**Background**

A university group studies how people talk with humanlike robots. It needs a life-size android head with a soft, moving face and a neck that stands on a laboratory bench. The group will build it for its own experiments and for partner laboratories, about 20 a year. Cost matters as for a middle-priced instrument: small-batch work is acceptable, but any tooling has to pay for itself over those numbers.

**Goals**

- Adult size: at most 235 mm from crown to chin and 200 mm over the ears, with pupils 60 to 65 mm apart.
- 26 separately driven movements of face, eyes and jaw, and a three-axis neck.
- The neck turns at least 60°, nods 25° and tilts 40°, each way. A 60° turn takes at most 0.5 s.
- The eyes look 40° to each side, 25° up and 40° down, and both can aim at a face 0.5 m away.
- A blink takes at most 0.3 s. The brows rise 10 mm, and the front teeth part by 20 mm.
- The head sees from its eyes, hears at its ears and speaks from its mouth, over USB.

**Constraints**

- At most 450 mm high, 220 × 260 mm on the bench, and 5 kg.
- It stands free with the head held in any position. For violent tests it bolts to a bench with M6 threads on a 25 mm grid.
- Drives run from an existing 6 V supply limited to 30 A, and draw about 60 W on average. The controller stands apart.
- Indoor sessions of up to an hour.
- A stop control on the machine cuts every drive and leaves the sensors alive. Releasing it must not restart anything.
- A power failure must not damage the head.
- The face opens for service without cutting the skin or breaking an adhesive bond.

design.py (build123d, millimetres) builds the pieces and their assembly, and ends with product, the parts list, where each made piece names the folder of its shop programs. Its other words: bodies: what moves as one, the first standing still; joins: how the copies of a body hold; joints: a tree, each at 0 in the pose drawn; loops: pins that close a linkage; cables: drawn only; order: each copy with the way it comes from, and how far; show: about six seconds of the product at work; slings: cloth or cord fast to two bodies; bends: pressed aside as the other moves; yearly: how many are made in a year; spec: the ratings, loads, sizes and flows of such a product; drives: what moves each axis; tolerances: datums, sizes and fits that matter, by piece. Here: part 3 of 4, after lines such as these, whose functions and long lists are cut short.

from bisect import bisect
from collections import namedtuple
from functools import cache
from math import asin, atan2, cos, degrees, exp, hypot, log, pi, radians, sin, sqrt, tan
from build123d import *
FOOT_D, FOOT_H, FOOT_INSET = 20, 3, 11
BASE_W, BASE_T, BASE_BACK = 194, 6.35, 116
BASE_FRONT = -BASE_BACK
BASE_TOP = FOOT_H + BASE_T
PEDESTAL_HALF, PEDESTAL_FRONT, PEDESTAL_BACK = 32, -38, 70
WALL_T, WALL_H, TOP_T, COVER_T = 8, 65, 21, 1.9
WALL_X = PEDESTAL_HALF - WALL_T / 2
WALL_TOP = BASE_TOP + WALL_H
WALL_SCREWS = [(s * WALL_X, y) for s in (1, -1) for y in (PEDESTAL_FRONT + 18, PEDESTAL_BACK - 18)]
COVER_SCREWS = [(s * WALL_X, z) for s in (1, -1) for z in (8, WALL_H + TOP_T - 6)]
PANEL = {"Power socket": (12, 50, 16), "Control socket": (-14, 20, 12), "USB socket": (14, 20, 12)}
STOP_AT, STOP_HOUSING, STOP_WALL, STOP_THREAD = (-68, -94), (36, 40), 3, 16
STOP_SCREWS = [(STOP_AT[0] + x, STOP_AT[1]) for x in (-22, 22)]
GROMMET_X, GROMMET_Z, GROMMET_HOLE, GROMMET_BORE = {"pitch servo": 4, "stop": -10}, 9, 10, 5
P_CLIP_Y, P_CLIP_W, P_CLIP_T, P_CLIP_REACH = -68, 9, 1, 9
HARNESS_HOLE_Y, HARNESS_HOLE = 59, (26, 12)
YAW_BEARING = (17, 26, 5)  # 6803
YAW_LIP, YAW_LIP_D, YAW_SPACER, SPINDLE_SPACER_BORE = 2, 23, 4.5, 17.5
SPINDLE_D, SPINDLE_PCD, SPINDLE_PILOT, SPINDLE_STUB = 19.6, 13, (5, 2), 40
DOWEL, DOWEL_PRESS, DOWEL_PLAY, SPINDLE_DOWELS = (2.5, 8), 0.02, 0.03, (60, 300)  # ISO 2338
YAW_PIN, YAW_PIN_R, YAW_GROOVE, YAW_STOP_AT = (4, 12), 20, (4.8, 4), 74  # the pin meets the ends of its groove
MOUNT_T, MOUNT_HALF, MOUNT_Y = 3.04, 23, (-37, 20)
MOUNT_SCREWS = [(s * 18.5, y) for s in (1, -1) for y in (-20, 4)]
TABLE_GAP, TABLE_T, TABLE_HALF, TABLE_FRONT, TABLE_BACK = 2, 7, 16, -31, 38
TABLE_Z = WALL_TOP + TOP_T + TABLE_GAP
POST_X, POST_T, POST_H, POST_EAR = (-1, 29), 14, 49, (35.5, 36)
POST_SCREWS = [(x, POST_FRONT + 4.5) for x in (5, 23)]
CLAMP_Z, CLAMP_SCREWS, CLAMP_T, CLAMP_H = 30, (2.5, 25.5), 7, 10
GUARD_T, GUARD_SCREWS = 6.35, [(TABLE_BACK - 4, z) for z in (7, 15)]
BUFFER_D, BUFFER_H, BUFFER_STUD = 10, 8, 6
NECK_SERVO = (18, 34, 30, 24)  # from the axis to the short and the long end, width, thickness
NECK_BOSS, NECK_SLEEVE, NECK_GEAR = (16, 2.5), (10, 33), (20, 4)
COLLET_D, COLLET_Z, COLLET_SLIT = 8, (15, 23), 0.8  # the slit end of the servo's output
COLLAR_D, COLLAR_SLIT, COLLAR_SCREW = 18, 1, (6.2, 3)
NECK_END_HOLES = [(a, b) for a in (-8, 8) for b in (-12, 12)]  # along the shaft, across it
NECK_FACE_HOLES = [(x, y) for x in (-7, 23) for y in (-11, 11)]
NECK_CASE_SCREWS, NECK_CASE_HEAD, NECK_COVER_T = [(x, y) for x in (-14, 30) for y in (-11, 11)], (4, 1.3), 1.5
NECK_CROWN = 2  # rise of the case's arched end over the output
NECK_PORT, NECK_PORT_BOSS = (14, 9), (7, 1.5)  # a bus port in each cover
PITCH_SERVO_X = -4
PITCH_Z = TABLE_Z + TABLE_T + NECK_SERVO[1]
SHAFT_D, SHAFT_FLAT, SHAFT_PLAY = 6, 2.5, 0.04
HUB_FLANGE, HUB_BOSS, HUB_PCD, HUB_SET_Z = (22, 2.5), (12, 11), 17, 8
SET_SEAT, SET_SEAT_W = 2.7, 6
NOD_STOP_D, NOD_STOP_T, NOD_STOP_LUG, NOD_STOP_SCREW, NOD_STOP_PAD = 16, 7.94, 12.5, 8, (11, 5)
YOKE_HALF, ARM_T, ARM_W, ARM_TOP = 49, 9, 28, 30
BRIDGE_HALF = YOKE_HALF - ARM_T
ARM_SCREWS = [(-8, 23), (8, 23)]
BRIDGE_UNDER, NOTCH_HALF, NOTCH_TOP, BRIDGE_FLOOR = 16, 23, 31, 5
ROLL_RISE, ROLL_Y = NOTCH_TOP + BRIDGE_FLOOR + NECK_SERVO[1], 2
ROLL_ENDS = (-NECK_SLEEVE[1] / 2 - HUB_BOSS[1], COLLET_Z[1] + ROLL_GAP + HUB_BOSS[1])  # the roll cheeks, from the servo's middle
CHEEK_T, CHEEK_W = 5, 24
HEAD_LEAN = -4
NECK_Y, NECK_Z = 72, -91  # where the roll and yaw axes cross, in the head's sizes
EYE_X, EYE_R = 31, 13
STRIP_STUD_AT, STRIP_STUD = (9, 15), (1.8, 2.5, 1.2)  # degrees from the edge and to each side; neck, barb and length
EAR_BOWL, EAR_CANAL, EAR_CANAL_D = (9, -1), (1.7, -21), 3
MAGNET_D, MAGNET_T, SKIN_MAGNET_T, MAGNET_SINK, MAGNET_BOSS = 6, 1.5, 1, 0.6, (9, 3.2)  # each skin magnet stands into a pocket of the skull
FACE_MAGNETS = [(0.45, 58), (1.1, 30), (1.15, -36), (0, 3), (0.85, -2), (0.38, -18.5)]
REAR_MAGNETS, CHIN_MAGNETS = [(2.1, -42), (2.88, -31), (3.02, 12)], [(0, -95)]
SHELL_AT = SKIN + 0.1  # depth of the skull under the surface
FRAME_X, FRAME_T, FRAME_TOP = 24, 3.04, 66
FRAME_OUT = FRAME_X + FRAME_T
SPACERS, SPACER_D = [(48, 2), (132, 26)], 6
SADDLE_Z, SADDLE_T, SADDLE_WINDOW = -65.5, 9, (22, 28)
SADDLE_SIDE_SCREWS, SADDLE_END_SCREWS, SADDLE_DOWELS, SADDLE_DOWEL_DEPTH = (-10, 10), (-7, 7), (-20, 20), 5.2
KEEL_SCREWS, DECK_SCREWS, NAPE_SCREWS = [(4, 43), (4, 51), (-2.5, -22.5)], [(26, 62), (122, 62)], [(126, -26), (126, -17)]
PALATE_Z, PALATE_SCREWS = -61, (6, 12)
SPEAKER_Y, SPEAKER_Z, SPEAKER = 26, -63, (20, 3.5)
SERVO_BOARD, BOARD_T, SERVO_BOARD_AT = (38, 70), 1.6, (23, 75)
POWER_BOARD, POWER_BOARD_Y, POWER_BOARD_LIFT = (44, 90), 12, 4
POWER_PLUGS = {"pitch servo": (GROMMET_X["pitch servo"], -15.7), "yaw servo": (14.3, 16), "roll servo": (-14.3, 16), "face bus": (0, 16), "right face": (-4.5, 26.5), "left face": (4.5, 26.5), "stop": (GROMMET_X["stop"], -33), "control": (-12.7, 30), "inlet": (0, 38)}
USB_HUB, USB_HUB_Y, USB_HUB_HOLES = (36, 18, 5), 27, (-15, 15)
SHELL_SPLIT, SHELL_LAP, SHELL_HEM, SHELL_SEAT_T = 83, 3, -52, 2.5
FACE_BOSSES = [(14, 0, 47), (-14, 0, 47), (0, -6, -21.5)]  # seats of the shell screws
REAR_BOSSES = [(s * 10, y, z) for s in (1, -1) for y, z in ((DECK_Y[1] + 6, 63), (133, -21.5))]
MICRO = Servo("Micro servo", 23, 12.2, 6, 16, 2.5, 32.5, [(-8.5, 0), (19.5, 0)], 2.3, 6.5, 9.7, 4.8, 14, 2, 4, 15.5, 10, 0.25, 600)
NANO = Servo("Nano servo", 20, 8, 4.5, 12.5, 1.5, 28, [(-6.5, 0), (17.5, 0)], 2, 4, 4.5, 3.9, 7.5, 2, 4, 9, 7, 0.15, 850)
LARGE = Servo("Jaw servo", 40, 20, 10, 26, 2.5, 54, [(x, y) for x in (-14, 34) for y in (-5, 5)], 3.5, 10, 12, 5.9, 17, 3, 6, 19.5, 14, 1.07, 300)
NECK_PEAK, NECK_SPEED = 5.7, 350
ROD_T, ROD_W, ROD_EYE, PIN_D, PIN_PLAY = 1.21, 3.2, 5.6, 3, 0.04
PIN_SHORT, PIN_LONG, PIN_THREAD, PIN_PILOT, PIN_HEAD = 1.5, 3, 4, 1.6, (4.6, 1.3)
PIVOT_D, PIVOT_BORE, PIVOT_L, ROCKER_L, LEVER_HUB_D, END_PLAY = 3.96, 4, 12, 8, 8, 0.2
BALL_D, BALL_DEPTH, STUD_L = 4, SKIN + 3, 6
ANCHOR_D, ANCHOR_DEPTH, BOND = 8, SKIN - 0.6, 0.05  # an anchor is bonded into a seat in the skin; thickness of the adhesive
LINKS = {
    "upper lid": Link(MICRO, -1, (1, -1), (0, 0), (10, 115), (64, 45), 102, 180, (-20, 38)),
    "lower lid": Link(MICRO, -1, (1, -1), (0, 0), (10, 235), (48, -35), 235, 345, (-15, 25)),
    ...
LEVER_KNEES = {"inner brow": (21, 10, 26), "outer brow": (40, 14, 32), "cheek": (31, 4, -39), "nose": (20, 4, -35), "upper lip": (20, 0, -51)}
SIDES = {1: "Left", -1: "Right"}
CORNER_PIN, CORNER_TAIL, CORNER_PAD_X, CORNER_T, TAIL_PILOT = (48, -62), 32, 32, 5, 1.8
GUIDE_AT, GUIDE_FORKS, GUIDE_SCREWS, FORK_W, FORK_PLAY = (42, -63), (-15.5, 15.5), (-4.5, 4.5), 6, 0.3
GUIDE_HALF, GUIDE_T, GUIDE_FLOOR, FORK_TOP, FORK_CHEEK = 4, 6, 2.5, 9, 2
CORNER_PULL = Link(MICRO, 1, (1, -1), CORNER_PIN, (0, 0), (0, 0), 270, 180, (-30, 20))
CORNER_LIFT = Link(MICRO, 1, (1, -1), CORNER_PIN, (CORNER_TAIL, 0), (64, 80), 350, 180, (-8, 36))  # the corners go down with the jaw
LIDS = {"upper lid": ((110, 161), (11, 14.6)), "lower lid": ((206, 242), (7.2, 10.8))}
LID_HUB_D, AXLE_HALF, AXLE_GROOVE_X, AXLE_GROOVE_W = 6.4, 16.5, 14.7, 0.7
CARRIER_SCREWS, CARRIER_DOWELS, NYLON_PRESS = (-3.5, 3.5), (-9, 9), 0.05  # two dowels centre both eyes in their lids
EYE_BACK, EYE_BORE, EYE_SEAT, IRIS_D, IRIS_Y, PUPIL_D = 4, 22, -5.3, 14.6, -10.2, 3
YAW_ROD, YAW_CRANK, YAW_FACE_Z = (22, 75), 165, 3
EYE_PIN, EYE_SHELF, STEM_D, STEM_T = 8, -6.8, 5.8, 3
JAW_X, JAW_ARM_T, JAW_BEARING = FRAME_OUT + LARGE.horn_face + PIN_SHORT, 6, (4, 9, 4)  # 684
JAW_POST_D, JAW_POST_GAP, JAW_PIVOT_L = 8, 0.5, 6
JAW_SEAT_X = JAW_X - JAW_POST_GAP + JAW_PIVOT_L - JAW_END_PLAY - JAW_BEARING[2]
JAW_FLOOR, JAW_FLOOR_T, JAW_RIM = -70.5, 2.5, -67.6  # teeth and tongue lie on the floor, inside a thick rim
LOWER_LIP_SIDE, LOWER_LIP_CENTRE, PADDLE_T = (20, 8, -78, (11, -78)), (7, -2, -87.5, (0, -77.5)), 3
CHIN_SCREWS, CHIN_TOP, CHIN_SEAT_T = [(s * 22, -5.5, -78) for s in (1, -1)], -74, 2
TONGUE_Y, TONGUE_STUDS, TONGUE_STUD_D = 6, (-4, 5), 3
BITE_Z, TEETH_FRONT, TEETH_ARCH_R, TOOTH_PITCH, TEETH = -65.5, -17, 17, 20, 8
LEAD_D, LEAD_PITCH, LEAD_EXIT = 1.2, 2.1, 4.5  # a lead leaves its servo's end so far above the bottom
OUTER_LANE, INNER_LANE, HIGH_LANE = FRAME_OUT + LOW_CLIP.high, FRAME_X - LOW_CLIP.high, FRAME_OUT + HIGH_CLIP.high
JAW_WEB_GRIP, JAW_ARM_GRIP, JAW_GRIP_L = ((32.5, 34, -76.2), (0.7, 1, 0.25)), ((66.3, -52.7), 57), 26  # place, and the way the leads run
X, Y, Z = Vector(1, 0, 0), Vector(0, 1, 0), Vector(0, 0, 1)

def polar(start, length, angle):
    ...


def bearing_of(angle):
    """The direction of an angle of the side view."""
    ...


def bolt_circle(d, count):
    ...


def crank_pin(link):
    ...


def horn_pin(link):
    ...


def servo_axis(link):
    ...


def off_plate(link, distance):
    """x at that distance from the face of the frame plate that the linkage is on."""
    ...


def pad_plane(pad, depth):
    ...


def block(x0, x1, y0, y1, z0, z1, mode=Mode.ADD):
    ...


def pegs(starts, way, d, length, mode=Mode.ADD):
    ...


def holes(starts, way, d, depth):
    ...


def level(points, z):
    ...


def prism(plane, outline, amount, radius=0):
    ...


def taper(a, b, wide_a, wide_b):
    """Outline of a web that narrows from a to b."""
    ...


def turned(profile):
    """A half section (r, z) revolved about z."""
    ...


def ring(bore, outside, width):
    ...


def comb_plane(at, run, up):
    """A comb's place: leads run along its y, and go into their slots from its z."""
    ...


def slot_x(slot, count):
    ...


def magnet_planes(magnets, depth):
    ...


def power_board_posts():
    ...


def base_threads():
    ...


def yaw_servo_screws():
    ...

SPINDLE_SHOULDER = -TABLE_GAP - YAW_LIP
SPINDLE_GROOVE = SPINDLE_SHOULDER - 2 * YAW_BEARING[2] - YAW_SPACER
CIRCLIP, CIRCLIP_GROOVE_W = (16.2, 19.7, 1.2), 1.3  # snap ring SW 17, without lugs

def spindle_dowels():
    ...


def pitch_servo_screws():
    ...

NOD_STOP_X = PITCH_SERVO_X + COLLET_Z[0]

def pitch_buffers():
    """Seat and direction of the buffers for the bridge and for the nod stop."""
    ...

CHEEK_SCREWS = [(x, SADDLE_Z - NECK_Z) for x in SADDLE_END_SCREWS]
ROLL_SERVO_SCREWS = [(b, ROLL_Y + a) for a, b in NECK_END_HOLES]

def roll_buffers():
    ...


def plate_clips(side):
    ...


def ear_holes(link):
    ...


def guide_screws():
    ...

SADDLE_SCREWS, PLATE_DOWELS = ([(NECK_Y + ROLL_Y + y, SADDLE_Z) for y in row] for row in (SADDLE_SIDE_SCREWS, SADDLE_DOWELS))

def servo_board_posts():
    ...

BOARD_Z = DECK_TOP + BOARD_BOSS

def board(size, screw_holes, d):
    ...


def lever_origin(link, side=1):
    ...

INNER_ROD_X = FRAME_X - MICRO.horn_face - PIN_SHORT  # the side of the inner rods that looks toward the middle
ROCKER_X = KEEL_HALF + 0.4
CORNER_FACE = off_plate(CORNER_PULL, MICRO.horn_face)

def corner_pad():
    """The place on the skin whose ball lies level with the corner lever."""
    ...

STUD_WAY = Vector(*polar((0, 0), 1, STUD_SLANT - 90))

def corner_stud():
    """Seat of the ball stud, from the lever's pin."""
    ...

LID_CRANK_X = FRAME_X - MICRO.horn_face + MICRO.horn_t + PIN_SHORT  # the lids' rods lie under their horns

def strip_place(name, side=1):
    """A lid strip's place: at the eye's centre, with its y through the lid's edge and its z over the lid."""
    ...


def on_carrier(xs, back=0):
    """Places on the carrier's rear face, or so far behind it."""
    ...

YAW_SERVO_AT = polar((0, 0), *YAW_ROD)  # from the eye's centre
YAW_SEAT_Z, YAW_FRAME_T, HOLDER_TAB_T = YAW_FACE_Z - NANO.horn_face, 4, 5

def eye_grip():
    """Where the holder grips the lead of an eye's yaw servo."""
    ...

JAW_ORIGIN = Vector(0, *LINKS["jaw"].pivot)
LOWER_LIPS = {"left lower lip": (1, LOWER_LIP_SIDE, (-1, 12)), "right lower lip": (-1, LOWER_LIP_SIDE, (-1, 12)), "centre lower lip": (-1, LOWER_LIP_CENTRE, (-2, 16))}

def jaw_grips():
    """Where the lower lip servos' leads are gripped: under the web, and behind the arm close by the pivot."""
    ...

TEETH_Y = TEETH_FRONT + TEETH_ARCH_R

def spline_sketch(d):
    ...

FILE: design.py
def make_servo_output(servo):
    with BuildPart() as output:
        pegs([(0, 0, 0)], Z, servo.spline_d + 0.04, servo.boss)
        extrude(Pos(0, 0, servo.boss) * spline_sketch(servo.spline_d), servo.spline_top - servo.boss)
        holes([(0, 0, servo.spline_top)], -Z, servo.screw_d, 5)
    return output.part


def make_horn(servo):
    under_side = servo.horn_face - servo.horn_t
    with BuildPart() as horn:
        with BuildSketch(Plane.XY.offset(under_side)):
            Circle(servo.spline_d / 2 + 1.2)
            Polygon(*taper((0, 0), (servo.horn_r, 0), servo.spline_d + 2.2, 4.8), align=None)
            with Locations((servo.horn_r, 0)):
                Circle(2.5)
                Circle(PIN_PILOT / 2, mode=Mode.SUBTRACT)
            Circle(servo.screw_d / 2 + 0.1, mode=Mode.SUBTRACT)
        extrude(amount=servo.horn_t)
        extrude(Pos(0, 0, under_side) * spline_sketch(servo.spline_d), servo.spline_top - under_side, mode=Mode.SUBTRACT)
    return horn.part


def make_neck_servo():
    short, long, wide, thick = NECK_SERVO
    with BuildPart() as case:
        with BuildSketch():
            with BuildLine():
                sides = Polyline((NECK_CROWN - short, wide / 2), (long, wide / 2), (long, -wide / 2), (NECK_CROWN - short, -wide / 2))
                ThreePointArc(sides @ 1, (-short, 0), sides @ 0)
            make_face()
        extrude(amount=thick / 2, both=True)
        chamfer(case.faces().filter_by(Axis.Z).edges(), 0.6)
        middle = section(section_by=Plane.XY, mode=Mode.PRIVATE)
        with BuildSketch(*[Plane.XY.offset(s * (thick / 2 - NECK_COVER_T)) for s in (1, -1)]):  # seams of the two covers
            add(middle)
            offset(amount=-0.3, mode=Mode.SUBTRACT)
        extrude(amount=0.15, both=True, mode=Mode.SUBTRACT)
        Cylinder(NECK_BOSS[0] / 2, thick + 2 * NECK_BOSS[1])
        Hole(NECK_SLEEVE[0] / 2 + 0.03)
        Cylinder(NECK_GEAR[0] / 2 + 0.3, NECK_GEAR[1] + 0.1, mode=Mode.SUBTRACT)
        holes([(long, b, a) for a, b in NECK_END_HOLES], -X, 2.5, 7)
        for s in (1, -1):
            holes(level(NECK_FACE_HOLES, s * thick / 2), Z * -s, 3, 7)
            pegs([(NECK_PORT[0], -s * NECK_PORT[1], s * thick / 2)], Z * s, *NECK_PORT_BOSS)
            pegs(level(NECK_CASE_SCREWS, s * thick / 2), Z * s, *NECK_CASE_HEAD)
            with BuildSketch(Plane.XY.offset(s * (thick / 2 + NECK_CASE_HEAD[1]))):
                with Locations(*NECK_CASE_SCREWS):
                    RegularPolygon(0.75, 6, major_radius=False)
            extrude(amount=-s, mode=Mode.SUBTRACT)
    return case.part


def make_neck_servo_output():
    (d, length), (root, tip) = NECK_SLEEVE, COLLET_Z
    with BuildPart() as sleeve:
        Cylinder(NECK_GEAR[0] / 2, NECK_GEAR[1])
        pegs([(0, 0, root)], -Z, d, root + length / 2)
        pegs([(0, 0, root)], Z, COLLET_D - SHAFT_PLAY, tip - root)
        chamfer(sleeve.edges().sort_by(Axis.Z)[-1], 0.3)
        with BuildSketch():
            Circle(SHAFT_D / 2)
            split(bisect_by=Plane.YZ.offset(SHAFT_FLAT + 0.02), keep=Keep.BOTTOM)
        extrude(amount=tip, both=True, mode=Mode.SUBTRACT)
        block(-COLLET_SLIT / 2, COLLET_SLIT / 2, -d, d, root, tip, Mode.SUBTRACT)  # one jaw closes on the shaft's flat
    return sleeve.part


COLLAR_W = COLLET_Z[1] - COLLET_Z[0]
COLLAR_SEAT = (*COLLAR_SCREW, COLLAR_W / 2)


def make_clamp_collar():
    with BuildPart() as collar:
        add(ring(COLLET_D, COLLAR_D, COLLAR_W))
        chamfer(collar.edges().filter_by(GeomType.CIRCLE), 0.3)
        block(0, COLLAR_D, -COLLAR_SLIT / 2, COLLAR_SLIT / 2, 0, COLLAR_W, Mode.SUBTRACT)
        holes([COLLAR_SEAT], Y, 5.8, COLLAR_D)
        holes([COLLAR_SEAT], -Y, 3.2, COLLAR_SCREW[1])
        holes([COLLAR_SEAT], -Y, 3, COLLAR_D)
    return collar.part


def make_buffer():
    r = BUFFER_D / 2
    return turned(shank(3, BUFFER_STUD) + [(1.5, 0), (r, 0), (r, BUFFER_H - 0.5), (r - 0.5, BUFFER_H), (0, BUFFER_H)])


def make_dowel(d, length):
    with BuildPart() as pin:
        pegs([(0, 0, 0)], Z, d, length)
        chamfer(pin.edges().filter_by(GeomType.CIRCLE), 0.1 * d)
    return pin.part


def make_flange_hub():
    with BuildPart() as hub:
        pegs([(0, 0, 0)], Z, *HUB_FLANGE)
        pegs([(0, 0, 0)], Z, *HUB_BOSS)
        with BuildSketch():
            Circle(SHAFT_D / 2)
            split(bisect_by=Plane.YZ.offset(-SHAFT_FLAT))
        extrude(amount=HUB_BOSS[1], mode=Mode.SUBTRACT)
        chamfer(hub.edges().group_by(Axis.Z)[-1], 0.4)
        holes(level(bolt_circle(HUB_PCD, 4), 0), Z, 2.9, HUB_FLANGE[1])
        holes([(0, 0, HUB_SET_Z)], X, 4, HUB_BOSS[0])
    return hub.part


def make_p_clip():
    r = GROMMET_BORE / 2 + P_CLIP_T
    with BuildPart() as clip:
        pegs([(0, -P_CLIP_W / 2, r)], Y, 2 * r, P_CLIP_W)
        block(-P_CLIP_REACH - P_CLIP_W / 2, 1, -P_CLIP_W / 2, P_CLIP_W / 2, 0, 2 * P_CLIP_T)
        holes([(0, -P_CLIP_W / 2, r)], Y, GROMMET_BORE - 0.2, P_CLIP_W)
        holes([(-P_CLIP_REACH, 0, 0)], Z, 3.4, 2 * P_CLIP_T)
    return clip.part


def hex_socket(top, across, depth):
    add(prism(Plane.XY.offset(top - depth), bolt_circle(across / cos(pi / 6), 6), depth), mode=Mode.SUBTRACT)


def shank(d, length, point=None):
    lead = point or 0.12 * d
    return [(0, -length), (0.1 * d if point else d / 2 - lead, -length), (d / 2, lead - length)]


CAP_HEADS = {2: (3.8, 1.5), 2.5: (4.5, 2), 3: (5.5, 2.5), 4: (7, 3)}  # ISO 4762: head, key


def make_cap_screw(d, length):
    head, key = CAP_HEADS[d]
    with BuildPart() as screw:
        add(turned(shank(d, length) + [(d / 2, 0), (head / 2, 0), (head / 2, 0.9 * d), (head / 2 - 0.1 * d, d), (0, d)]))
        hex_socket(d, key, 0.55 * d)
    return screw.part


def make_countersunk_screw(d, length):
    with BuildPart() as screw:
        add(turned(shank(d, length) + [(d / 2, -0.62 * d), (1.12 * d, 0), (0, 0)]))
        hex_socket(0, 2, 1.3)
    return screw.part


def make_pan_screw(d, length, point=None):
    head, high = (1.9 * d, 0.83 * d) if point else (2 * d, 0.8 * d)
    with BuildPart() as screw:
        add(turned(shank(d, length, point) + [(d / 2, 0), (head / 2, 0), (head / 2, high / 2), (0.32 * head, high), (0, high)]))
        for u, v in ((0.5, 0.12), (0.12, 0.5)):
            block(-u * d, u * d, -v * d, v * d, high / 2, high, Mode.SUBTRACT)
    return screw.part


def make_tapping_screw(d, length):
    return make_pan_screw(d, length, 0.8 * d)


def make_set_screw(d, length):
    with BuildPart() as screw:
        add(turned(shank(d, length) + [(d / 2, 0), (0, 0)]))
        hex_socket(0, d / 2, 0.4 * d)
    return screw.part


# Shoulder screws stand on their shoulder: its diameter and length, thread, its length, head and its height, key
SHOULDER_SCREWS = {
    "Rod pin": (PIN_D - PIN_PLAY, PIN_SHORT, 2, PIN_THREAD, *PIN_HEAD, 1.5),
    "Long pin": (PIN_D - PIN_PLAY, PIN_LONG, 2, PIN_THREAD, *PIN_HEAD, 1.5),
    "Eye pivot screw": (PIN_D - PIN_PLAY, EYE_PIN, 2, PIN_THREAD, *PIN_HEAD, 1.5),
    "Lever pivot screw": (PIVOT_D, PIVOT_L, 3, 3, 6, 2.4, 2),
    "Rocker pivot screw": (PIVOT_D, ROCKER_L, 3, 6, 6, 2.4, 2),
    "Jaw pivot screw": (JAW_BEARING[0] - 0.02, JAW_PIVOT_L, 3, 5, 5.5, 2.4, 2),
}


def make_shoulder_screw(name):
    d, length, thread, thread_length, head, high, key = SHOULDER_SCREWS[name]
    with BuildPart() as screw:
        add(turned(shank(thread, thread_length) + [(thread / 2, 0), (d / 2, 0), (d / 2, length), (head / 2, length), (head / 2, length + high), (0, length + high)]))
        hex_socket(length + high, key, high)
    return screw.part


def make_ball_stud():
    with BuildPart() as stud:
        add(turned(shank(2, 3.2) + [(1, STUD_L), (0, STUD_L)]))
        add(prism(Plane.XY, bolt_circle(4 / cos(pi / 6), 6), 2))
        with Locations((0, 0, STUD_L)):
            Sphere(BALL_D / 2)
    return stud.part


def make_bearing_ring(size, outer):
    bore, outside, width = size
    split_d = bore + 0.32 * (outside - bore)
    return ring(split_d + 0.1, outside, width) if outer else ring(bore, split_d, width)


def make_circlip(size):
    with BuildPart() as clip:
        add(ring(*size))
        block(0, size[1], -0.95, 0.95, 0, size[2], Mode.SUBTRACT)
    return clip.part


def disc(d, thick):
    with BuildPart() as part:
        pegs([(0, 0, 0)], Z, d, thick)
        chamfer(part.edges().filter_by(GeomType.CIRCLE), 0.15)
    return part.part


def make_foot(d, high):
    return turned([(0, 0), (0, -high), (0.42 * d, -high), (d / 2, 0)])


def make_speaker():
    r, thick = SPEAKER[0] / 2, SPEAKER[1]
    return turned([(0, 0), (r, 0), (r, thick), (r - 1.5, thick), (3, thick - 1.2), (0, thick - 0.6)])


def make_usb_hub():
    wide, deep, high = USB_HUB
    with BuildPart() as hub:
        add(board((wide, deep), [(x, 0) for x in USB_HUB_HOLES], 2.7))
        block(-11, 11, 1 - deep / 2, deep / 2 - 1, BOARD_T, high)
    return hub.part


def make_board_post():
    with BuildPart() as post:
        add(ring(3.2, 6, POWER_BOARD_LIFT))
    return post.part


def make_grommet():
    bore, hole, lip = GROMMET_BORE / 2, GROMMET_HOLE / 2, GROMMET_HOLE / 2 + 1
    return turned([(bore, -1.5), (lip, -1.5), (lip, 0), (hole, 0), (hole, COVER_T), (lip, COVER_T), (lip, COVER_T + 1.5), (bore, COVER_T + 1.5)])


SOCKET_DEPTH, STOP_DEPTH = 12, 20


def make_panel_socket(d):
    r = d / 2
    return turned([(0, -SOCKET_DEPTH), (r - 2, -SOCKET_DEPTH), (r - 2, -8), (r, -8), (r, 0), (r + 1.5, 0), (r + 1.5, 2), (r, 2), (r, 7), (r - 1.5, 7), (r - 1.5, 1), (0, 1)])


def make_stop_button():
    return turned([(0, -STOP_DEPTH), (7, -STOP_DEPTH), (7, -9), (8, -9), (8, 0), (9.5, 0), (9.5, 5), (6, 5), (6, 10), (12, 10), (12, 14), (8, 17), (0, 18)])


def make_panel_nut(d):
    with BuildPart() as nut:
        add(prism(Plane.XY, bolt_circle((d + 3) / cos(pi / 6), 6), 3))
        Hole(d / 2)
    return nut.part


# ---------------------------------------------------------------- where each copy sits, and the order of assembly
WORLD = Location()
YOKE = Pos(0, 0, PITCH_Z)
HEAD = Pos(0, 0, PITCH_Z + ROLL_RISE) * Rot(0, HEAD_LEAN, 0) * Pos(0, -NECK_Y, -NECK_Z)
places, bodies = {}, {"base": []}
joins, joints, loops, drives, bends, anchors, shell_magnets, lid_strips, servo_leads = ([] for _ in range(9))


def point(at, frame=HEAD):
    return [round(v, 4) for v in (frame * Pos(at)).position]


def heading(way, frame=HEAD):
    return [round(v, 6) for v in (frame * Pos(way)).position - frame.position]


def seat(at, up, toward=None):
    """A place whose z points up and whose x points toward."""
    return Plane(at, x_dir=toward, z_dir=up).location


class Bench:
    """Steps of assembly, given in one frame."""

    def __init__(self, frame):
        self.frame, self.steps = frame, []

    def place(self, piece, body, place):
        places.setdefault(piece, []).append(self.frame * place)
        copy = f"{piece}-{len(places[piece])}"
        bodies.setdefault(body, []).append(copy)
        return copy

    def step(self, copies, way=None, travel=40):
        self.steps.append({"put": copies, "from": heading(way, self.frame), "travel": travel} if way else {"put": copies})
        return copies

    def put(self, piece, body, place, way=None, travel=40):
        return self.step([self.place(piece, body, place)], way, travel)[0]

    def screws(self, piece, body, seats, way, travel=8):
        return self.step([self.place(piece, body, seat(at, way)) for at in seats], way, travel)

    def group(self, name, bench, way=None, travel=60):
        self.steps.append({"group": name, "steps": bench.steps})
        self.step([f"@{name}"], way, travel)

    def unit(self, name, fixed, moving, place, output, way=None, travel=40):
        return self.step([self.place(name, fixed, place), self.place(f"{name} output", moving, output)], way, travel)

    def bearing(self, name, outer, inner, place, way):
        return self.step([self.place(f"{name} outer ring", outer, place), self.place(f"{name} inner ring", inner, place)], way, 25)


def hinge(name, on, moves, at, axis, swing=None, frame=HEAD, **more):
    joints.append({"name": name, "type": "hinge", "on": on, "moves": moves, "at": point(at, frame), "axis": heading(axis, frame)} | ({"range": list(swing)} if swing else {}) | more)


def drive(joint, servo_copies, peak, speed, ratio=1):
    """A servo holds a third of its stall torque for good."""
    drives.append({"joint": joint, "by": servo_copies, "rated": round(peak * ratio / 3, 3), "peak": round(peak * ratio, 3), "speed": round(speed / ratio), "brake": False})


def press_dowels(bench, piece, body, ends, way, *into):
    """Dowels, given by their inner ends."""
    for dowel in bench.screws(piece, body, ends, way, 15):
        joins.extend([dowel, copy, "press"] for copy in into)


def clamp_collet(bench, collar, screw, body, at, way, output, shaft_copy):
    """The screw across a collar's slit draws the servo's collet tight on its shaft."""
    bench.screws(screw, body, [at], way)
    joins.extend([[collar, output, "clamp"], [output, shaft_copy, "clamp"]])

def fit_pitch_and_roll_servos():
    """The turntable with its spindle and the pitch servo, and the bridge with the roll servo."""
    table, top = Bench(Pos(0, 0, TABLE_Z)), TABLE_T
    spindle = table.put("Yaw spindle", "turntable", Pos())
    plate = table.put("Turntable", "turntable", Pos(), Z)
    table.screws("Cap screw M2.5x8", "turntable", level(bolt_circle(SPINDLE_PCD, 3), top - 3), Z)
    press_dowels(table, "Dowel", "turntable", level(spindle_dowels(), -DOWEL[1] / 2), Z, plate, spindle)
    press_dowels(table, "Yaw stop pin", "turntable", [(0, YAW_PIN_R, top)], -Z, plate)
    post = Bench(table.frame * Pos(0, 0, top))
    post.put("Harness post", "turntable", Pos())
    for at, out in pitch_buffers():
        post.screws("Buffer", "turntable", [at], out)
    table.group("harness post", post, Z)
    table.screws("Cap screw M4x12", "turntable", level(POST_SCREWS, 3), -Z)
    axis = (PITCH_SERVO_X, 0, PITCH_Z - TABLE_Z)
    pitch = table.unit("Neck servo", "turntable", "yoke", seat(axis, X, -Z), seat(axis, X, Y), Z)
    table.screws("Cap screw M2.5x8", "turntable", level(pitch_servo_screws(), 3), -Z)
    bridge = Bench(YOKE)
    bridge.put("Bridge", "yoke", Pos())
    for at, out in roll_buffers():
        bridge.screws("Buffer", "yoke", [at], out)
    axis = (0, ROLL_Y, ROLL_RISE)
    roll = bridge.unit("Neck servo", "yoke", "head", seat(axis, Y, -Z), seat(axis, Y, heading(Z)), Z)
    bridge.screws("Cap screw M2.5x8", "yoke", level(ROLL_SERVO_SCREWS, NOTCH_TOP + 2.5), -Z)
    hinge("neck yaw", "base", "turntable", (0, 0, TABLE_Z + SPINDLE_SHOULDER - YAW_BEARING[2]), Z, (-70, 70), WORLD)
    hinge("neck pitch", "turntable", "yoke", (0, 0, 0), X, (-30, 30), YOKE)
    hinge("neck roll", "yoke", "head", axis, Y, (-45 - HEAD_LEAN, 45 - HEAD_LEAN), YOKE)
    drive("neck pitch", pitch, NECK_PEAK, NECK_SPEED)
    drive("neck roll", roll, NECK_PEAK, NECK_SPEED)
    return table, bridge


def fit_yaw_stage(table):
    stage = Bench(Pos(0, 0, WALL_TOP))
    top = stage.put("Pedestal top", "base", Pos())
    for z in (YAW_BEARING[2] + YAW_SPACER, 0):
        outer, _ = stage.bearing("Yaw bearing", "base", "turntable", Pos(0, 0, z + YAW_SPACER), -Z)
        stage.put("Bearing spacer", "base", Pos(0, 0, z), -Z)
        if z:
            stage.put("Spindle spacer", "turntable", Pos(0, 0, z), -Z)
        joins.append([outer, top, "glue"])
    stage.group("turntable", table, Z)
    clip = stage.put("Circlip", "turntable", Pos(0, 0, TABLE_Z - WALL_TOP + SPINDLE_GROOVE - (CIRCLIP[2] + CIRCLIP_GROOVE_W) / 2), -Z)
    joins.append([clip, "Yaw spindle-1", "snap"])
    motor = Bench(stage.frame)
    motor.put("Yaw servo plate", "base", Pos(0, 0, -MOUNT_T))
    axis = (0, 0, -MOUNT_T - NECK_SERVO[3] / 2)
    yaw = motor.unit("Neck servo", "base", "turntable", seat(axis, -Z, -Y), seat(axis, -Z, X), -Z)
    drive("neck yaw", yaw, NECK_PEAK, NECK_SPEED)
    motor.screws("Countersunk screw M3x8", "base", level(yaw_servo_screws(), -0.04), Z)
    stage.group("yaw servo", motor, -Z)
    stage.screws("Frame screw with thread lock", "base", level(MOUNT_SCREWS, -MOUNT_T), -Z)
    place = seat(Vector(axis) - Z * COLLET_Z[1], Z, -X)
    collar = stage.put("Clamp collar", "turntable", place, -Z)
    clamp_collet(stage, collar, "Collar screw with thread lock", "turntable", (place * Pos(COLLAR_SEAT)).position, -Y, yaw[1], "Yaw spindle-1")
    return stage


def fit_hub_arm(bench, name, piece, body, centre, out, flat):
    """An arm with its flange hub, pushed onto a shaft's end; flat is the way that the shaft's flat looks."""
    arm = Bench(bench.frame)
    arm.put(piece, body, seat(centre, out, Z.cross(out)))
    hub = seat(centre, -out, -flat)
    arm.put("Flange hub", body, hub, -out)
    screw = "Cap screw M2.5x8" if piece == "Yoke arm" else "Cap screw M2.5x6"
    arm.screws(screw, body, [(hub * Pos(at)).position for at in level(bolt_circle(HUB_PCD, 4), HUB_FLANGE[1])], -out)
    bench.group(name, arm, out, 24)
    return (hub * Pos(SET_SEAT + 4, 0, HUB_SET_Z)).position


def fit_neck():
    table, bridge = fit_pitch_and_roll_servos()
    base = Bench(WORLD)
    plate = base.put("Base plate", "base", Pos(0, 0, FOOT_H))
    for x in (FOOT_INSET - BASE_W / 2, BASE_W / 2 - FOOT_INSET):
        for y in (BASE_FRONT + FOOT_INSET, BASE_BACK - FOOT_INSET):
            joins.append([base.put("Foot", "base", Pos(x, y, FOOT_H), -Z), plate, "glue"])
    base.screws("Board post", "base", level(power_board_posts(), BASE_TOP), Z)
    base.put("Power board", "base", Pos(0, POWER_BOARD_Y, BASE_TOP + POWER_BOARD_LIFT), Z)
    base.screws("Cap screw M3x12", "base", level(power_board_posts(), BASE_TOP + POWER_BOARD_LIFT + BOARD_T), Z)
    for s in (1, -1):
        base.put("Pedestal wall", "base", Pos(s * WALL_X, 0, BASE_TOP), Z)
    base.screws("Countersunk screw M3x12", "base", level(WALL_SCREWS, FOOT_H + 0.04), -Z)
    base.group("yaw stage", fit_yaw_stage(table), Z)
    base.screws("Cap screw M3x25", "base", level(WALL_SCREWS, WALL_TOP + TOP_T - 3), Z)
    for half in ("Front", "Rear"):
        joins.append([base.put(f"{half} harness bush", "base", Pos(0, HARNESS_HOLE_Y, WALL_TOP + TOP_T), Z, 30), "Pedestal top-1", "snap"])
    front = seat((0, PEDESTAL_FRONT, BASE_TOP), -Y, X)
    front_cover = base.put("Front cover", "base", front, -Y)
    for x in GROMMET_X.values():
        joins.append([front_cover, base.put("Grommet", "base", front * Pos(x, GROMMET_Z), -Y), "snap"])
    base.screws("Cover screw", "base", [(x, PEDESTAL_FRONT - COVER_T, BASE_TOP + z) for x, z in COVER_SCREWS], -Y)
    base.put("P-clip", "base", Pos(GROMMET_X["pitch servo"], P_CLIP_Y, BASE_TOP), Z)
    base.screws("Cover screw", "base", level(base_threads()[-1:], BASE_TOP + 2 * P_CLIP_T), Z)
    stop = Bench(Pos(*STOP_AT, BASE_TOP))
    stop.put("Stop housing", "base", Pos())
    stop.put("Stop button", "base", Pos(0, 0, STOP_HOUSING[1]), Z)
    stop.put(f"Panel nut M{STOP_THREAD}", "base", seat((0, 0, STOP_HOUSING[1] - STOP_WALL), -Z, X), -Z)
    base.group("stop button", stop, Z)
    base.screws("Cover screw", "base", level(STOP_SCREWS, BASE_TOP + STOP_WALL), Z)
    panel, outside = Bench(WORLD), PEDESTAL_BACK + COVER_T
    panel.put("Rear cover", "base", seat((0, outside, BASE_TOP), -Y, X))
    for piece, (x, z, d) in PANEL.items():
        panel.put(piece, "base", seat((x, outside, BASE_TOP + z), Y), Y)
        panel.put(f"Panel nut M{d}", "base", seat((x, PEDESTAL_BACK, BASE_TOP + z), -Y, X), -Y)
    base.group("rear panel", panel, Y)
    base.screws("Cover screw", "base", [(x, outside, BASE_TOP + z) for x, z in COVER_SCREWS], Y)

    yoke = Bench(YOKE)
    pitch_shaft = yoke.put("Pitch shaft", "yoke", seat((0, 0, 0), X, Y), -X, 80)
    collar = yoke.put("Nod stop", "yoke", seat((NOD_STOP_X, 0, 0), X, Y), X, 45)
    clamp_collet(yoke, collar, "Nod stop screw with thread lock", "yoke", (NOD_STOP_X + NOD_STOP_T / 2, NOD_STOP_SCREW, NOD_STOP_D / 2), Z, "Neck servo output-1", pitch_shaft)
    set_screws = [fit_hub_arm(yoke, f"{SIDES[s].lower()} yoke arm", "Yoke arm", "yoke", X * s * BRIDGE_HALF, X * s, Y) for s in SIDES]
    yoke.group("bridge", bridge, Z)
    for s in SIDES:
        yoke.screws("Cap screw M4x16", "yoke", [(s * YOKE_HALF, y, z) for y, z in ARM_SCREWS], X * s)
    yoke.screws("Set screw", "yoke", set_screws, -Y)

    guard = Bench(Pos(0, 0, TABLE_Z + TABLE_T))
    guard.put("Cable guard", "turntable", seat((POST_X[1], 0, 0), X, Y), X)
    guard.screws("Countersunk screw M3x12", "turntable", [(POST_X[1] + GUARD_T - 0.04, y, z) for y, z in GUARD_SCREWS], X)
    guard.put("Harness clamp", "turntable", Pos(0, TABLE_BACK, CLAMP_Z), Y)
    guard.screws("Cap screw M3x12", "turntable", [(x, TABLE_BACK + CLAMP_T, CLAMP_Z) for x in CLAMP_SCREWS], Y)
    return base.steps + yoke.steps + guard.steps


def axis_name(name, side):
    return name if name in LINKS and len(LINKS[name].sides) == 1 else f"{SIDES[side].lower()} {name}"


def fit_plate_servo(bench, horns, name, link, side, swing=None, **more):
    """A servo in its cut-out; its horn goes on once all servos are in."""
    servo, out, horn = link.servo, X * side * link.face, f"{name} horn"
    at = Vector(side * off_plate(link, 0), *servo_axis(link))
    case, output = seat(at, out, bearing_of(link.body)), seat(at, out, bearing_of(link.horn))
    copies = bench.unit(servo.name, "head", horn, case, output, out)
    ear_screw, horn_screw = ("Cap screw M3x6", "Cap screw M3x6") if servo is LARGE else ("Cap screw M2x5", "Horn screw")
    bench.screws(ear_screw, "head", [(side * off_plate(link, servo.ear_t), *hole) for hole in ear_holes(link)], out)
    horns.put(f"{servo.name} horn", horn, output, out, 10)
    horns.screws(horn_screw, horn, [at + out * servo.horn_face], out)
    hinge(name if swing else horn, "head", horn, at + out * servo.top, X, swing, **more)
    servo_leads.append((name, "head", side, case, servo))
    return copies


def fit_rod(bench, name, link, side, lever, x, way):
    """A push rod whose middle plane lies at x."""
    start, end = (Vector(side * x, *at) for at in (crank_pin(link), horn_pin(link)))
    bench.put(f"Push rod {link.rod[0]}", f"{name} rod", seat(start, X, bearing_of(link.rod[1])), way, 4)
    hinge(f"{name} rod", f"{name} horn", f"{name} rod", end, X)
    loops.append({"between": [f"{name} rod", lever], "at": point(start), "axis": heading(X)})


def leverage(link):
    """Turn of the horn for a turn of the lever, as drawn."""
    return abs(link.crank[0] * sin(radians(link.crank[1] - link.rod[1])) / (link.servo.horn_r * sin(radians(link.horn - link.rod[1]))))


def fit_frame_side(side):
    bench, horns = Bench(HEAD), Bench(HEAD)
    plate = bench.put(f"{SIDES[side]} frame plate", "head", seat((FRAME_X if side > 0 else -FRAME_OUT, 0, 0), X, Y))
    bench.put("Jaw post", "head", seat((side * FRAME_OUT, *LINKS["jaw"].pivot), X * side), X * side)
    bench.screws("Frame screw with thread lock", "head", [(side * FRAME_X, *LINKS["jaw"].pivot)], X * -side)
    for key, link in LINKS.items():
        if side in link.sides:
            name = axis_name(key, side)
            # A linkage's ratio changes along its swing (down by 15% at most); the drive is rated as drawn
            drive(name, fit_plate_servo(bench, horns, name, link, side), link.servo.peak, link.servo.speed, leverage(link))
    for key, link, more in (("corner pull", CORNER_PULL, {}), ("corner lift", CORNER_LIFT, {"after": {"jaw": LINKS["jaw"].swing[1]}})):
        name = axis_name(key, side)
        drive(name, fit_plate_servo(bench, horns, name, link, side, link.swing, **more), MICRO.peak, MICRO.speed)
    bench.put("Corner guide", "head", seat((side * FRAME_OUT, *GUIDE_AT), Z, X * side), X * side)
    bench.screws("Cap screw M2x5", "head", [(side * (FRAME_OUT + GUIDE_FLOOR), *at) for at in guide_screws()], X * side)
    for clip in plate_clips(side):
        out = X * side * clip.face
        place = comb_plane((side * off_plate(clip, 0), *clip.at), bearing_of(clip.run), out).location
        joins.append([bench.put(clip.comb.name, "head", place, out, 10), plate, "snap"])
    bench.steps += horns.steps
    for key in LEVER_KNEES:
        link, name = LINKS[key], axis_name(key, side)
        out, pivot = X * side * link.face, lever_origin(link, side)
        lever = bench.put(f"{SIDES[side]} {key} lever", name, Pos(pivot), out, 25)
        bench.screws("Lever pivot screw", "head", [pivot], out, 16)
        hinge(name, "head", name, pivot + out * PIVOT_L / 2, X, link.swing)
        anchors.append((name, side, link.pad, lever))
    for key in LEVER_KNEES:
        link, name = LINKS[key], axis_name(key, side)
        out, face = X * side * link.face, side * off_plate(link, MICRO.horn_face + link.shim)
        if link.shim:
            bench.screws("Rod shim", f"{name} horn", [(side * off_plate(link, MICRO.horn_face), *horn_pin(link))], out)
        fit_rod(bench, name, link, side, name, off_plate(link, MICRO.horn_face + link.shim + PIN_SHORT / 2), out)
        bench.screws("Rod pin", name, [(face, *crank_pin(link))], out)
        bench.screws("Rod pin", f"{name} horn", [(face, *horn_pin(link))], out)
    return bench


def fit_mouth_corner(bench, side):
    name, out, pin = axis_name("corner", side), X * side, Vector(side * CORNER_FACE, *CORNER_PIN)
    lever, place = Bench(HEAD), seat(pin, Z * side, out)
    lever.put("Corner lever", name, place)
    anchors.append((name, side, corner_pad(), lever.screws("Ball stud", name, [(place * Pos(corner_stud())).position], Vector(heading(STUD_WAY, place)))[0]))
    bench.group(f"{name} lever", lever, -Z, 20)
    bench.screws("Long pin", f"{name} pull horn", [pin], out)
    hinge(f"{name} lever", f"{name} pull horn", name, pin + out * PIN_LONG / 2, X)
    fit_rod(bench, f"{name} lift", CORNER_LIFT, side, name, CORNER_FACE + PIN_SHORT / 2, out)
    bench.screws("Rod pin", name, [(pin.X, *crank_pin(CORNER_LIFT))], out)
    bench.screws("Rod pin", f"{name} lift horn", [(pin.X, *horn_pin(CORNER_LIFT))], out)


def fit_eye(eye, side):
    name, centre = axis_name("eye", side), X * side * EYE_X
    crank, (x, y) = Vector(*polar((0, 0), NANO.horn_r, 90 + side * (YAW_CRANK - 90))), YAW_SERVO_AT
    axis, face = centre + Vector(side * x, y), Z * YAW_FACE_Z
    case, output = (seat(axis + Z * YAW_SEAT_Z, Z, toward) for toward in (X * -side, crank))
    drive(f"{name} yaw", eye.unit(NANO.name, "eye pitch", f"{name} horn", case, output, Y), NANO.peak, NANO.speed)
    servo_leads.append((f"{name} yaw", "eye pitch", side, case, NANO))
    eye.screws("Tapping screw 1.7", "eye pitch", [(case * Pos(u, v, NANO.ear_t)).position for u, v in NANO.holes], Z)
    eye.put("Nano servo horn", f"{name} horn", output, Z)
    eye.screws("Horn screw", f"{name} horn", [axis + face], Z)
    gimbal = eye.put("Eye gimbal", name, Pos(centre), -Y)
    eye.screws("Eye pivot screw", name, [centre + Z * EYE_SHELF], Z, 15)
    rod_end = centre + crank + face + Z * PIN_SHORT / 2
    eye.put(f"Push rod {YAW_ROD[0]}", f"{name} rod", seat(rod_end, Z, axis - centre), Z)
    eye.screws("Rod pin", name, [centre + crank + face], Z)
    eye.screws("Rod pin", f"{name} horn", [axis + crank + face], Z)
    camera = eye.put("Camera", name, seat(centre + Y * IRIS_Y, Y), -Y)
    ball, iris = (eye.put(piece, name, Pos(centre), -Y) for piece in ("Eyeball", "Iris window"))
    joins.extend([[camera, gimbal, "glue"], [ball, gimbal, "glue"], [iris, ball, "glue"]])
    hinge(f"{name} yaw", "eye pitch", name, centre + Z * (EYE_SHELF + EYE_PIN / 2), Z, (-45, 45))
    hinge(f"{name} horn", "eye pitch", f"{name} horn", axis - Z * 2, Z)
    hinge(f"{name} rod", f"{name} horn", f"{name} rod", rod_end + axis - centre, Z)
    loops.append({"between": [f"{name} rod", name], "at": point(rod_end), "axis": heading(Z)})


def fit_keel():
    bench = Bench(HEAD)
    keel = bench.put("Keel", "head", Pos())
    joins.append([bench.put("Speaker", "head", seat((0, SPEAKER_Y, SPEAKER_Z), -Z), -Z), keel, "glue"])
    link = LINKS["lip centre"]
    anchors.append(("lip centre", 1, link.pad, bench.put("Lip rocker", "lip centre", Pos(0, *link.pivot), X, 15)))
    bench.screws("Rocker pivot screw", "head", [(ROCKER_X, *link.pivot)], X)
    hinge("lip centre", "head", "lip centre", (ROCKER_X + ROCKER_L / 2, *link.pivot), X, link.swing)
    carrier = Bench(HEAD)
    press_dowels(carrier, "Dowel", "eye pitch", on_carrier(CARRIER_DOWELS, -DOWEL[1] / 2), Y, carrier.put("Eye carrier", "eye pitch", Pos()))
    bench.group("eye carrier", carrier, Y, 40)
    axle = bench.put("Eye axle", "head", seat((0, 0, 0), X), X)
    hinge("eye pitch", "head", "eye pitch", (0, 0, 0), X, LINKS["eye pitch"].swing)
    for name, side in (("lip centre", 1), ("eye pitch", -1)):
        fit_rod(bench, name, LINKS[name], side, name, INNER_ROD_X + PIN_SHORT / 2, X * side)
        bench.screws("Rod pin", name, [(side * INNER_ROD_X, *crank_pin(LINKS[name]))], X * side)
    bench.put("Upper teeth", "head", Pos(0, TEETH_Y, BITE_Z), -Z)
    bench.screws("Tapping screw 2.2", "head", [(0, y, PALATE_Z - 2) for y in PALATE_SCREWS], -Z)
    for side in SIDES:
        for key in ("lower lid", "upper lid"):
            lid, name, link = Bench(HEAD), axis_name(key, side), LINKS[key]
            shell, place = lid.put(f"{SIDES[side]} {key}", name, Pos()), strip_place(key, side)
            lid_strips.append(lid.put("Lid strip", name, place, Vector(heading(bearing_of(STRIP_STUD_AT[0]), place)), 10))
            joins.append([lid_strips[-1], shell, "snap"])
            fit_rod(lid, name, link, side, name, LID_CRANK_X - PIN_SHORT / 2, X * -side)
            lid.screws("Rod pin", name, [(side * LID_CRANK_X, *crank_pin(link))], X * -side)
            bench.group(name, lid, X * side)
            hinge(name, "head", name, X * side * sum(LIDS[key][1]) / 2, X, link.swing)
        joins.append([bench.put("E-clip", "head", seat(X * side * (AXLE_GROOVE_X + 0.05), X * side, -Y), Y), axle, "snap"])
    bench.screws("Axle set screw", "head", [-Y * (5 + (PIN_D - SHAFT_PLAY) / 2)], -Y)
    eyes = Bench(HEAD)
    eyes.put("Eye holder", "eye pitch", Pos())
    for side in SIDES:
        fit_eye(eyes, side)
    bench.group("eyes", eyes, Y, 20)
    bench.screws("Long tapping screw 2.2", "eye pitch", on_carrier(CARRIER_SCREWS, HOLDER_TAB_T), Y)
    return bench


def shell_with_magnets(piece, body, magnets):
    bench = Bench(HEAD)
    shell = bench.put(piece, body, Pos())
    for plane in magnet_planes(magnets, SHELL_AT + MAGNET_SINK):
        magnet = bench.put("Shell magnet", body, plane.location, -plane.z_dir, 10)
        joins.append([magnet, shell, "glue"])
        shell_magnets.append((body, plane, magnet))
    return bench, shell


def fit_jaw():
    bench, link = Bench(HEAD), LINKS["jaw"]
    jaw = bench.put("Jaw", "jaw", Pos(JAW_ORIGIN))
    for s in SIDES:
        outer, _ = bench.bearing("Jaw bearing", "jaw", "head", seat(JAW_ORIGIN + X * s * JAW_SEAT_X, X * s), X * s)
        joins.append([outer, jaw, "glue"])
    for name, (side, (x, y, z, pad), swing) in LOWER_LIPS.items():
        lip, out, at = Bench(HEAD), X * -side, Vector(side * x, y, z)
        case, face = seat(at, out, Y), at + out * NANO.horn_face
        drive(name, lip.unit(NANO.name, "jaw", name, case, case), NANO.peak, NANO.speed)
        servo_leads.append((name, "jaw", side, case, NANO))
        lip.put("Nano servo horn", name, case, out)
        anchors.append((name, side, pad, lip.put(f"{name.capitalize()} paddle", name, Pos(face), out)))
        lip.screws("Paddle screw", name, [face + out * PADDLE_T], out)
        lip.screws("Tapping screw 2.2", name, [face + out * PADDLE_T + Y * NANO.horn_r], out)
        bench.group(name, lip, -Z)
        bench.screws("Tapping screw 1.7", "jaw", [at + Y * u for u, _ in NANO.holes], -out)
        hinge(name, "jaw", name, at + out * 2, X, swing)
    joins.append([bench.put("Lower teeth", "jaw", Pos(0, TEETH_Y, BITE_Z), Z), jaw, "glue"])
    joins.append([bench.put("Tongue", "jaw", Pos(0, TONGUE_Y, JAW_FLOOR), Z), jaw, "snap"])
    bench.group("chin shell", shell_with_magnets("Chin shell", "jaw", CHIN_MAGNETS)[0], -Y)
    bench.screws("Tapping screw 2.2", "jaw", [Vector(at) - Y * CHIN_SEAT_T for at in CHIN_SCREWS], -Y)
    fit_rod(bench, "jaw", link, 1, "jaw", JAW_X - PIN_SHORT / 2, -X)
    bench.screws("Rod pin", "jaw", [(JAW_X, *crank_pin(link))], -X)
    hinge("jaw", "head", "jaw", JAW_ORIGIN, X, link.swing)
    return bench


ROLL_CENTRE = Vector(0, NECK_Y + ROLL_Y, NECK_Z)


def fit_roll_cheek(bench, name, y, out):
    centre = ROLL_CENTRE + Y * y
    set_screw = fit_hub_arm(bench, name, "Roll cheek", "head", centre, out, Z)
    bench.screws("Cap screw M3x12", "head", [centre + out * CHEEK_T + Vector(x, 0, z) for x, z in CHEEK_SCREWS], out)
    return set_screw


def fit_frame(saddle):
    bench = Bench(HEAD)
    bench.group("keel", fit_keel())
    for side in SIDES:
        out = X * side
        bench.group(f"{SIDES[side].lower()} frame side", fit_frame_side(side), out)
        bench.steps[-1]["aside"] = {bodies[f"{axis_name(key, side)} rod"][0]: heading(bearing_of(LINKS[key].rod[1]) * -6) for key in LIDS}
        if side > 0:
            bench.group("saddle", saddle, -X)
            bench.put("Board deck", "head", Pos(), Z)
            bench.put("Nape bar", "head", Pos(), -X)
            bench.screws("Frame spacer", "head", [(0, *at) for at in SPACERS], -X)
        bench.screws("Tapping screw 2.9", "head", [(side * FRAME_OUT, *at) for at in KEEL_SCREWS + DECK_SCREWS + NAPE_SCREWS], out)
        bench.screws("Frame screw with thread lock", "head", [(side * FRAME_OUT, *at) for at in SADDLE_SCREWS + SPACERS], out)
    for name, side in (("lip centre", 1), ("eye pitch", -1)):
        bench.screws("Rod pin", f"{name} horn", [(side * (INNER_ROD_X + PIN_SHORT), *horn_pin(LINKS[name]))], X * -side)
    for side in SIDES:
        for key in LIDS:
            bench.screws("Rod pin", f"{axis_name(key, side)} horn", [(side * (LID_CRANK_X - PIN_SHORT), *horn_pin(LINKS[key]))], X * side, 50)
        fit_mouth_corner(bench, side)
        bench.put("Servo board", "head", Pos(side * SERVO_BOARD_AT[0], SERVO_BOARD_AT[1], BOARD_Z), Z)
    bench.put("USB hub", "head", Pos(0, USB_HUB_Y, BOARD_Z), Z)
    bench.screws("Tapping screw 2.2", "head", level(servo_board_posts() + [(x, USB_HUB_Y) for x in USB_HUB_HOLES], BOARD_Z + BOARD_T), Z)
    bench.group("jaw", fit_jaw(), bearing_of(215), 110)
    for side in SIDES:
        bench.screws("Jaw pivot screw", "head", [JAW_ORIGIN + X * side * (JAW_X - JAW_POST_GAP)], X * side)
    bench.screws("Rod pin", "jaw horn", [(JAW_X - PIN_SHORT, *horn_pin(LINKS["jaw"]))], X)
    return bench


def fit_shell(bench, piece, magnets, bosses, way):
    half, shell = shell_with_magnets(piece, "head", magnets)
    for plane in magnet_planes([EAR_CANAL], SHELL_AT + 0.2) if piece == "Face shell" else []:
        joins.append([half.put("Microphone", "head", plane.location, -plane.z_dir, 10), shell, "glue"])
    bench.group(piece.lower(), half, way, 120)
    bench.screws("Tapping screw 2.9", "head", [Vector(at) + way * SHELL_SEAT_T for at in bosses], way)


def fit_skin(bench):
    mask = Bench(HEAD)
    skin = mask.put("Skin", "head", Pos())
    # Magnets and anchors are bonded into their seats with silicone adhesive while the skin lies inside out, and the anchors are
    # buttoned onto their balls from outside. The chin's magnet lies on its partner and is bonded at the hem, with the jaw shut.
    # Last, the eyelids are bonded to the lid strips through the eye openings. Nothing is bonded to the mechanism: to open the face,
    # strips and anchors are unbuttoned, and the skin lifts off its magnets.
    for body, plane, partner in shell_magnets:
        place = plane.offset(-SKIN_MAGNET_T).location
        if body == "head":
            magnet = mask.put("Skin magnet", body, place, plane.z_dir, 10)
            joins.append([magnet, skin, "glue"])
        else:
            magnet = bench.put("Skin magnet", body, place, -plane.z_dir, 10)
        joins.append([magnet, partner, "magnet"])
    for body, side, (x, z), ball in anchors:
        plane = pad_plane((side * x, z), ANCHOR_DEPTH)
        anchor = mask.put("Skin anchor", body, plane.location, plane.z_dir, 10)
        joins.append([anchor, ball, "snap"])
        bends.append([skin, anchor])
    bends.extend([skin, strip] for strip in lid_strips)
    for side in SIDES.values():
        for hair in ("eyebrow", "eyelashes"):
            joins.append([mask.put(f"{side} {hair}", "head", Pos(), -Y), skin, "sew"])
    # The skin is opened at its nape slit and stretched over the skull from the front
    bench.steps += [{"group": "skin", "steps": mask.steps}, {"put": ["@skin"], "in_place": "opened"}]


def fit_head():
    bench, saddle = Bench(HEAD), Bench(HEAD)
    block_copy = saddle.put("Saddle", "head", Pos(0, NECK_Y + ROLL_Y, SADDLE_Z))
    for s in SIDES:
        press_dowels(saddle, "Dowel", "head", [(s * (FRAME_X - SADDLE_DOWEL_DEPTH), *at) for at in PLATE_DOWELS], X * s, block_copy)
    set_screws = [fit_roll_cheek(saddle, "front roll cheek", ROLL_ENDS[0], -Y)]
    bench.group("frame", fit_frame(saddle), Z)
    roll_shaft = bench.put("Roll shaft", "head", seat(ROLL_CENTRE + Y * sum(ROLL_ENDS) / 2, Y, Z), Y, 75)
    place = seat(ROLL_CENTRE + Y * COLLET_Z[0], Y, -Z)
    collar = bench.put("Clamp collar", "head", place, Y, 30)
    clamp_collet(bench, collar, "Collar screw with thread lock", "head", (place * Pos(COLLAR_SEAT)).position, -X, "Neck servo output-2", roll_shaft)
    set_screws.append(fit_roll_cheek(bench, "rear roll cheek", ROLL_ENDS[1], Y))
    bench.screws("Set screw", "head", set_screws, -Z)
    fit_shell(bench, "Face shell", FACE_MAGNETS, FACE_BOSSES, -Y)
    fit_shell(bench, "Rear shell", REAR_MAGNETS, REAR_BOSSES, Y)
    fit_skin(bench)
    return bench.steps


order = fit_neck() + fit_head()


# ---------------------------------------------------------------- cables
LEAD_ARCH, RISERS, MICROPHONE_LANE = 11.5, {1: 46, -1: 2.4}, 63  # the leads rise outside each servo board, and between the two
LEAD_ACROSS, TWIN, SERVO_WIRES, BUS_WIRES = Vector(-0.25, 1, 0), ("black", "red"), ("brown", "red", "orange"), ("black", "blue", "yellow", "white")
BOARD_TOP, POWER_TOP = BOARD_Z + BOARD_T, BASE_TOP + POWER_BOARD_LIFT + BOARD_T
HARNESS_BEND, DECK_BEND, ROLL_BOW, NAPE_BOW = 16, 11.5, 29, 41
# The way of each face servo's lead: clips with the slot that it takes, and free places (x, y, z, the way it runs)
LEAD_WAYS = {
    "upper lid": [(37, 54, 50, 90)],
    "eye yaw": [(HIGH_LANE, 36, 10, -60), (HIGH_LANE, 44.5, 3, 0), ("eye", 1), ("front top", 1)],
    "lower lid": [(36, 29.3, -20.5, 90), (44, 41.5, -7, 45), ("eye", 2), ("front top", 2)],
    "eye pitch": [(35, 67, 22.4, 180), ("eye pitch", 1), (37, 63, 48, 80)],
    "lower lip": [(HIGH_LANE, 80, -21, 65), (HIGH_LANE, 94, -14.5, 5), ("jaw", 1), ("rear", 0), ("rear top", 0)],
    "centre lower lip": [(HIGH_LANE, 82, -22, 65), (HIGH_LANE, 94.5, -16.5, 5), ("jaw", 2), ("rear", 1), ("rear top", 1)],
    "nose": [(OUTER_LANE, 70.6, -19.8, 270), ("nose", 0), (OUTER_LANE, 94, -23.3, 0), ("lip", 0), (41, 118.8, -2, 82), ("rear", 2), ("rear top", 2)],
    "lip centre": [(OUTER_LANE, 66.5, -48.3, 135), (OUTER_LANE, 66.3, -42, 45), (OUTER_LANE, 71.3, -33, 85), ("nose", 1), (OUTER_LANE, 94, -25.3, 0), ("lip", 1), (41, 120.8, -2.5, 82), ("rear", 3), ("rear top", 3)],
    "upper lip": [(35, 111, -56.6, 0), (35, 115.6, -52, 90), (44, 111.5, -31, 105), ("jaw", 4), (HIGH_LANE, 122, 2, 60), ("rear", 4), ("rear top", 4)],
    "inner brow": [(35, 124.3, 20.6, 0), (OUTER_LANE, 129.6, 26, 90), ("brow", 0), (37, 118, 54, 175)],
    "cheek": [(16, 67.7, -11.2, 75), (INNER_LANE, 65, -6.6, 165), ("cheek", 1), (INNER_LANE, 53.5, 27, 90), ("inner front top", 1)],
    "corner pull": [("corner", 1), (INNER_LANE, 69.6, -12, 85), (INNER_LANE, 64.5, -4.8, 165), ("cheek", 0), (INNER_LANE, 55.5, 27, 90), ("inner front top", 0)],
    "jaw": [(4, 103.5, 43, 105)],
    "corner lift": [("lift", 1), (INNER_LANE, 105, 28, 80), ("inner rear top", 1)],
    "outer brow": [("lift", 0), (INNER_LANE, 107, 27.5, 80), ("inner rear top", 0)],
}
# What each servo board's sockets take, in the order of SERVO_SOCKETS
BOARD_PLUGS = {
    1: [None, "cheek", "corner pull", None, None, "jaw", "corner lift", "outer brow", "upper lid", "eye yaw", "lower lid", "lower lip", "nose", "lip centre", "upper lip", "inner brow"],
    -1: ["upper lid", "cheek", "corner pull", None, None, None, "corner lift", "outer brow", "eye yaw", "lower lid", "eye pitch", "lower lip", "centre lower lip", "nose", "upper lip", "inner brow"],
}


def along(body, *stops, side=1, frame=HEAD):
    """Places on one body, each with the way that the cable runs there; side -1 mirrors them."""
    return [[body, point((side * x, y, z), frame), heading(Vector(side * u, v, w).normalized(), frame)] for (x, y, z), (u, v, w) in stops]


def cable(d, *runs, colour="black"):
    return {"d": d, "finish": f"{colour} rubber", "through": [stop for run in runs for stop in run]}


def flat_lead(colours, *runs):
    """Wires side by side; each run comes with the way from the first wire to the last."""
    wires = []
    for k, colour in enumerate(colours):
        wire = []
        for run, flat in runs:
            for body, at, way in run:
                across = Vector(way).cross(Vector(heading(flat))).cross(Vector(way)).normalized()
                wire.append([body, point(Vector(at) + across * LEAD_D * (k - (len(colours) - 1) / 2), WORLD), way])
        wires.append(cable(LEAD_D, wire, colour=colour))
    return wires


def twin_lead(d, across, *runs):
    """Two heavy cores side by side; across is the way from one to the other at the start."""
    stops, cores = [stop for run in runs for stop in run], ([], [])
    last = Vector(stops[0][2])
    for body, at, way in stops:
        across -= (last + Vector(way)) * (across.dot(Vector(way)) / (1 + last.dot(Vector(way))))
        last = Vector(way)
        for core, s in zip(cores, (1, -1)):
            core.append([body, point(Vector(at) + across * s * d / 2, WORLD), way])
    return [cable(d, core) for core in cores]


def power_plug(name):
    x, y = POWER_PLUGS[name]
    return Vector(x, y + POWER_BOARD_Y, POWER_TOP)


def behind_panel(name):
    x, z, _ = PANEL[name]
    return Vector(x, PEDESTAL_BACK + COVER_T - SOCKET_DEPTH, BASE_TOP + z)


def neck_port(copy, cover_side):
    """The mouth of a neck servo's port, on the collet's side (1) or the other."""
    return (places["Neck servo"][copy - 1] * Pos(NECK_PORT[0], -cover_side * NECK_PORT[1], cover_side * (NECK_SERVO[3] / 2 + NECK_PORT_BOSS[1]))).position


def through_comb(plane, x, length):
    """Both ends of a slot."""
    return [(plane.from_local_coords((x, s * length / 2, 0)), plane.y_dir) for s in (-1, 1)]

def lead_start(key, body, side, case, servo):
    """A face servo's lead, from the end of its case through the grips of a moving body."""
    end, way = (servo.length - servo.end, X) if body == "jaw" else (-servo.end, -X)
    (x, y, z), (u, v, w) = point((end, 0, LEAD_EXIT - servo.below), case), heading(way, case)
    start = ((side * x, y, z), (side * u, v, w))
    if body == "jaw":
        (web, arm), x = jaw_grips(), slot_x(0 if key == "lower lip" else 1, 2)
        from_below = [] if key == "lower lip" else [(web.from_local_coords((x, -15, 4.5)), web.y_dir - web.z_dir / 3)]
        knee = ((45 - 0.8 * x, 51 + x, -73 - x / 2), (0.9, 1, 0.3))
        return [(along(body, start, *from_below, *through_comb(web, x, 7), knee, side=side), Z), (along(body, *through_comb(arm, x, JAW_GRIP_L), side=side), X * side)]
    if body == "eye pitch":
        return [(along(body, start, *through_comb(eye_grip(), 0, YAW_FRAME_T), side=side), Y), (along(body, ((HIGH_LANE, 23.5, 11), bearing_of(55)), side=side), X * side)]
    return [(along(body, start, side=side), X * side)]
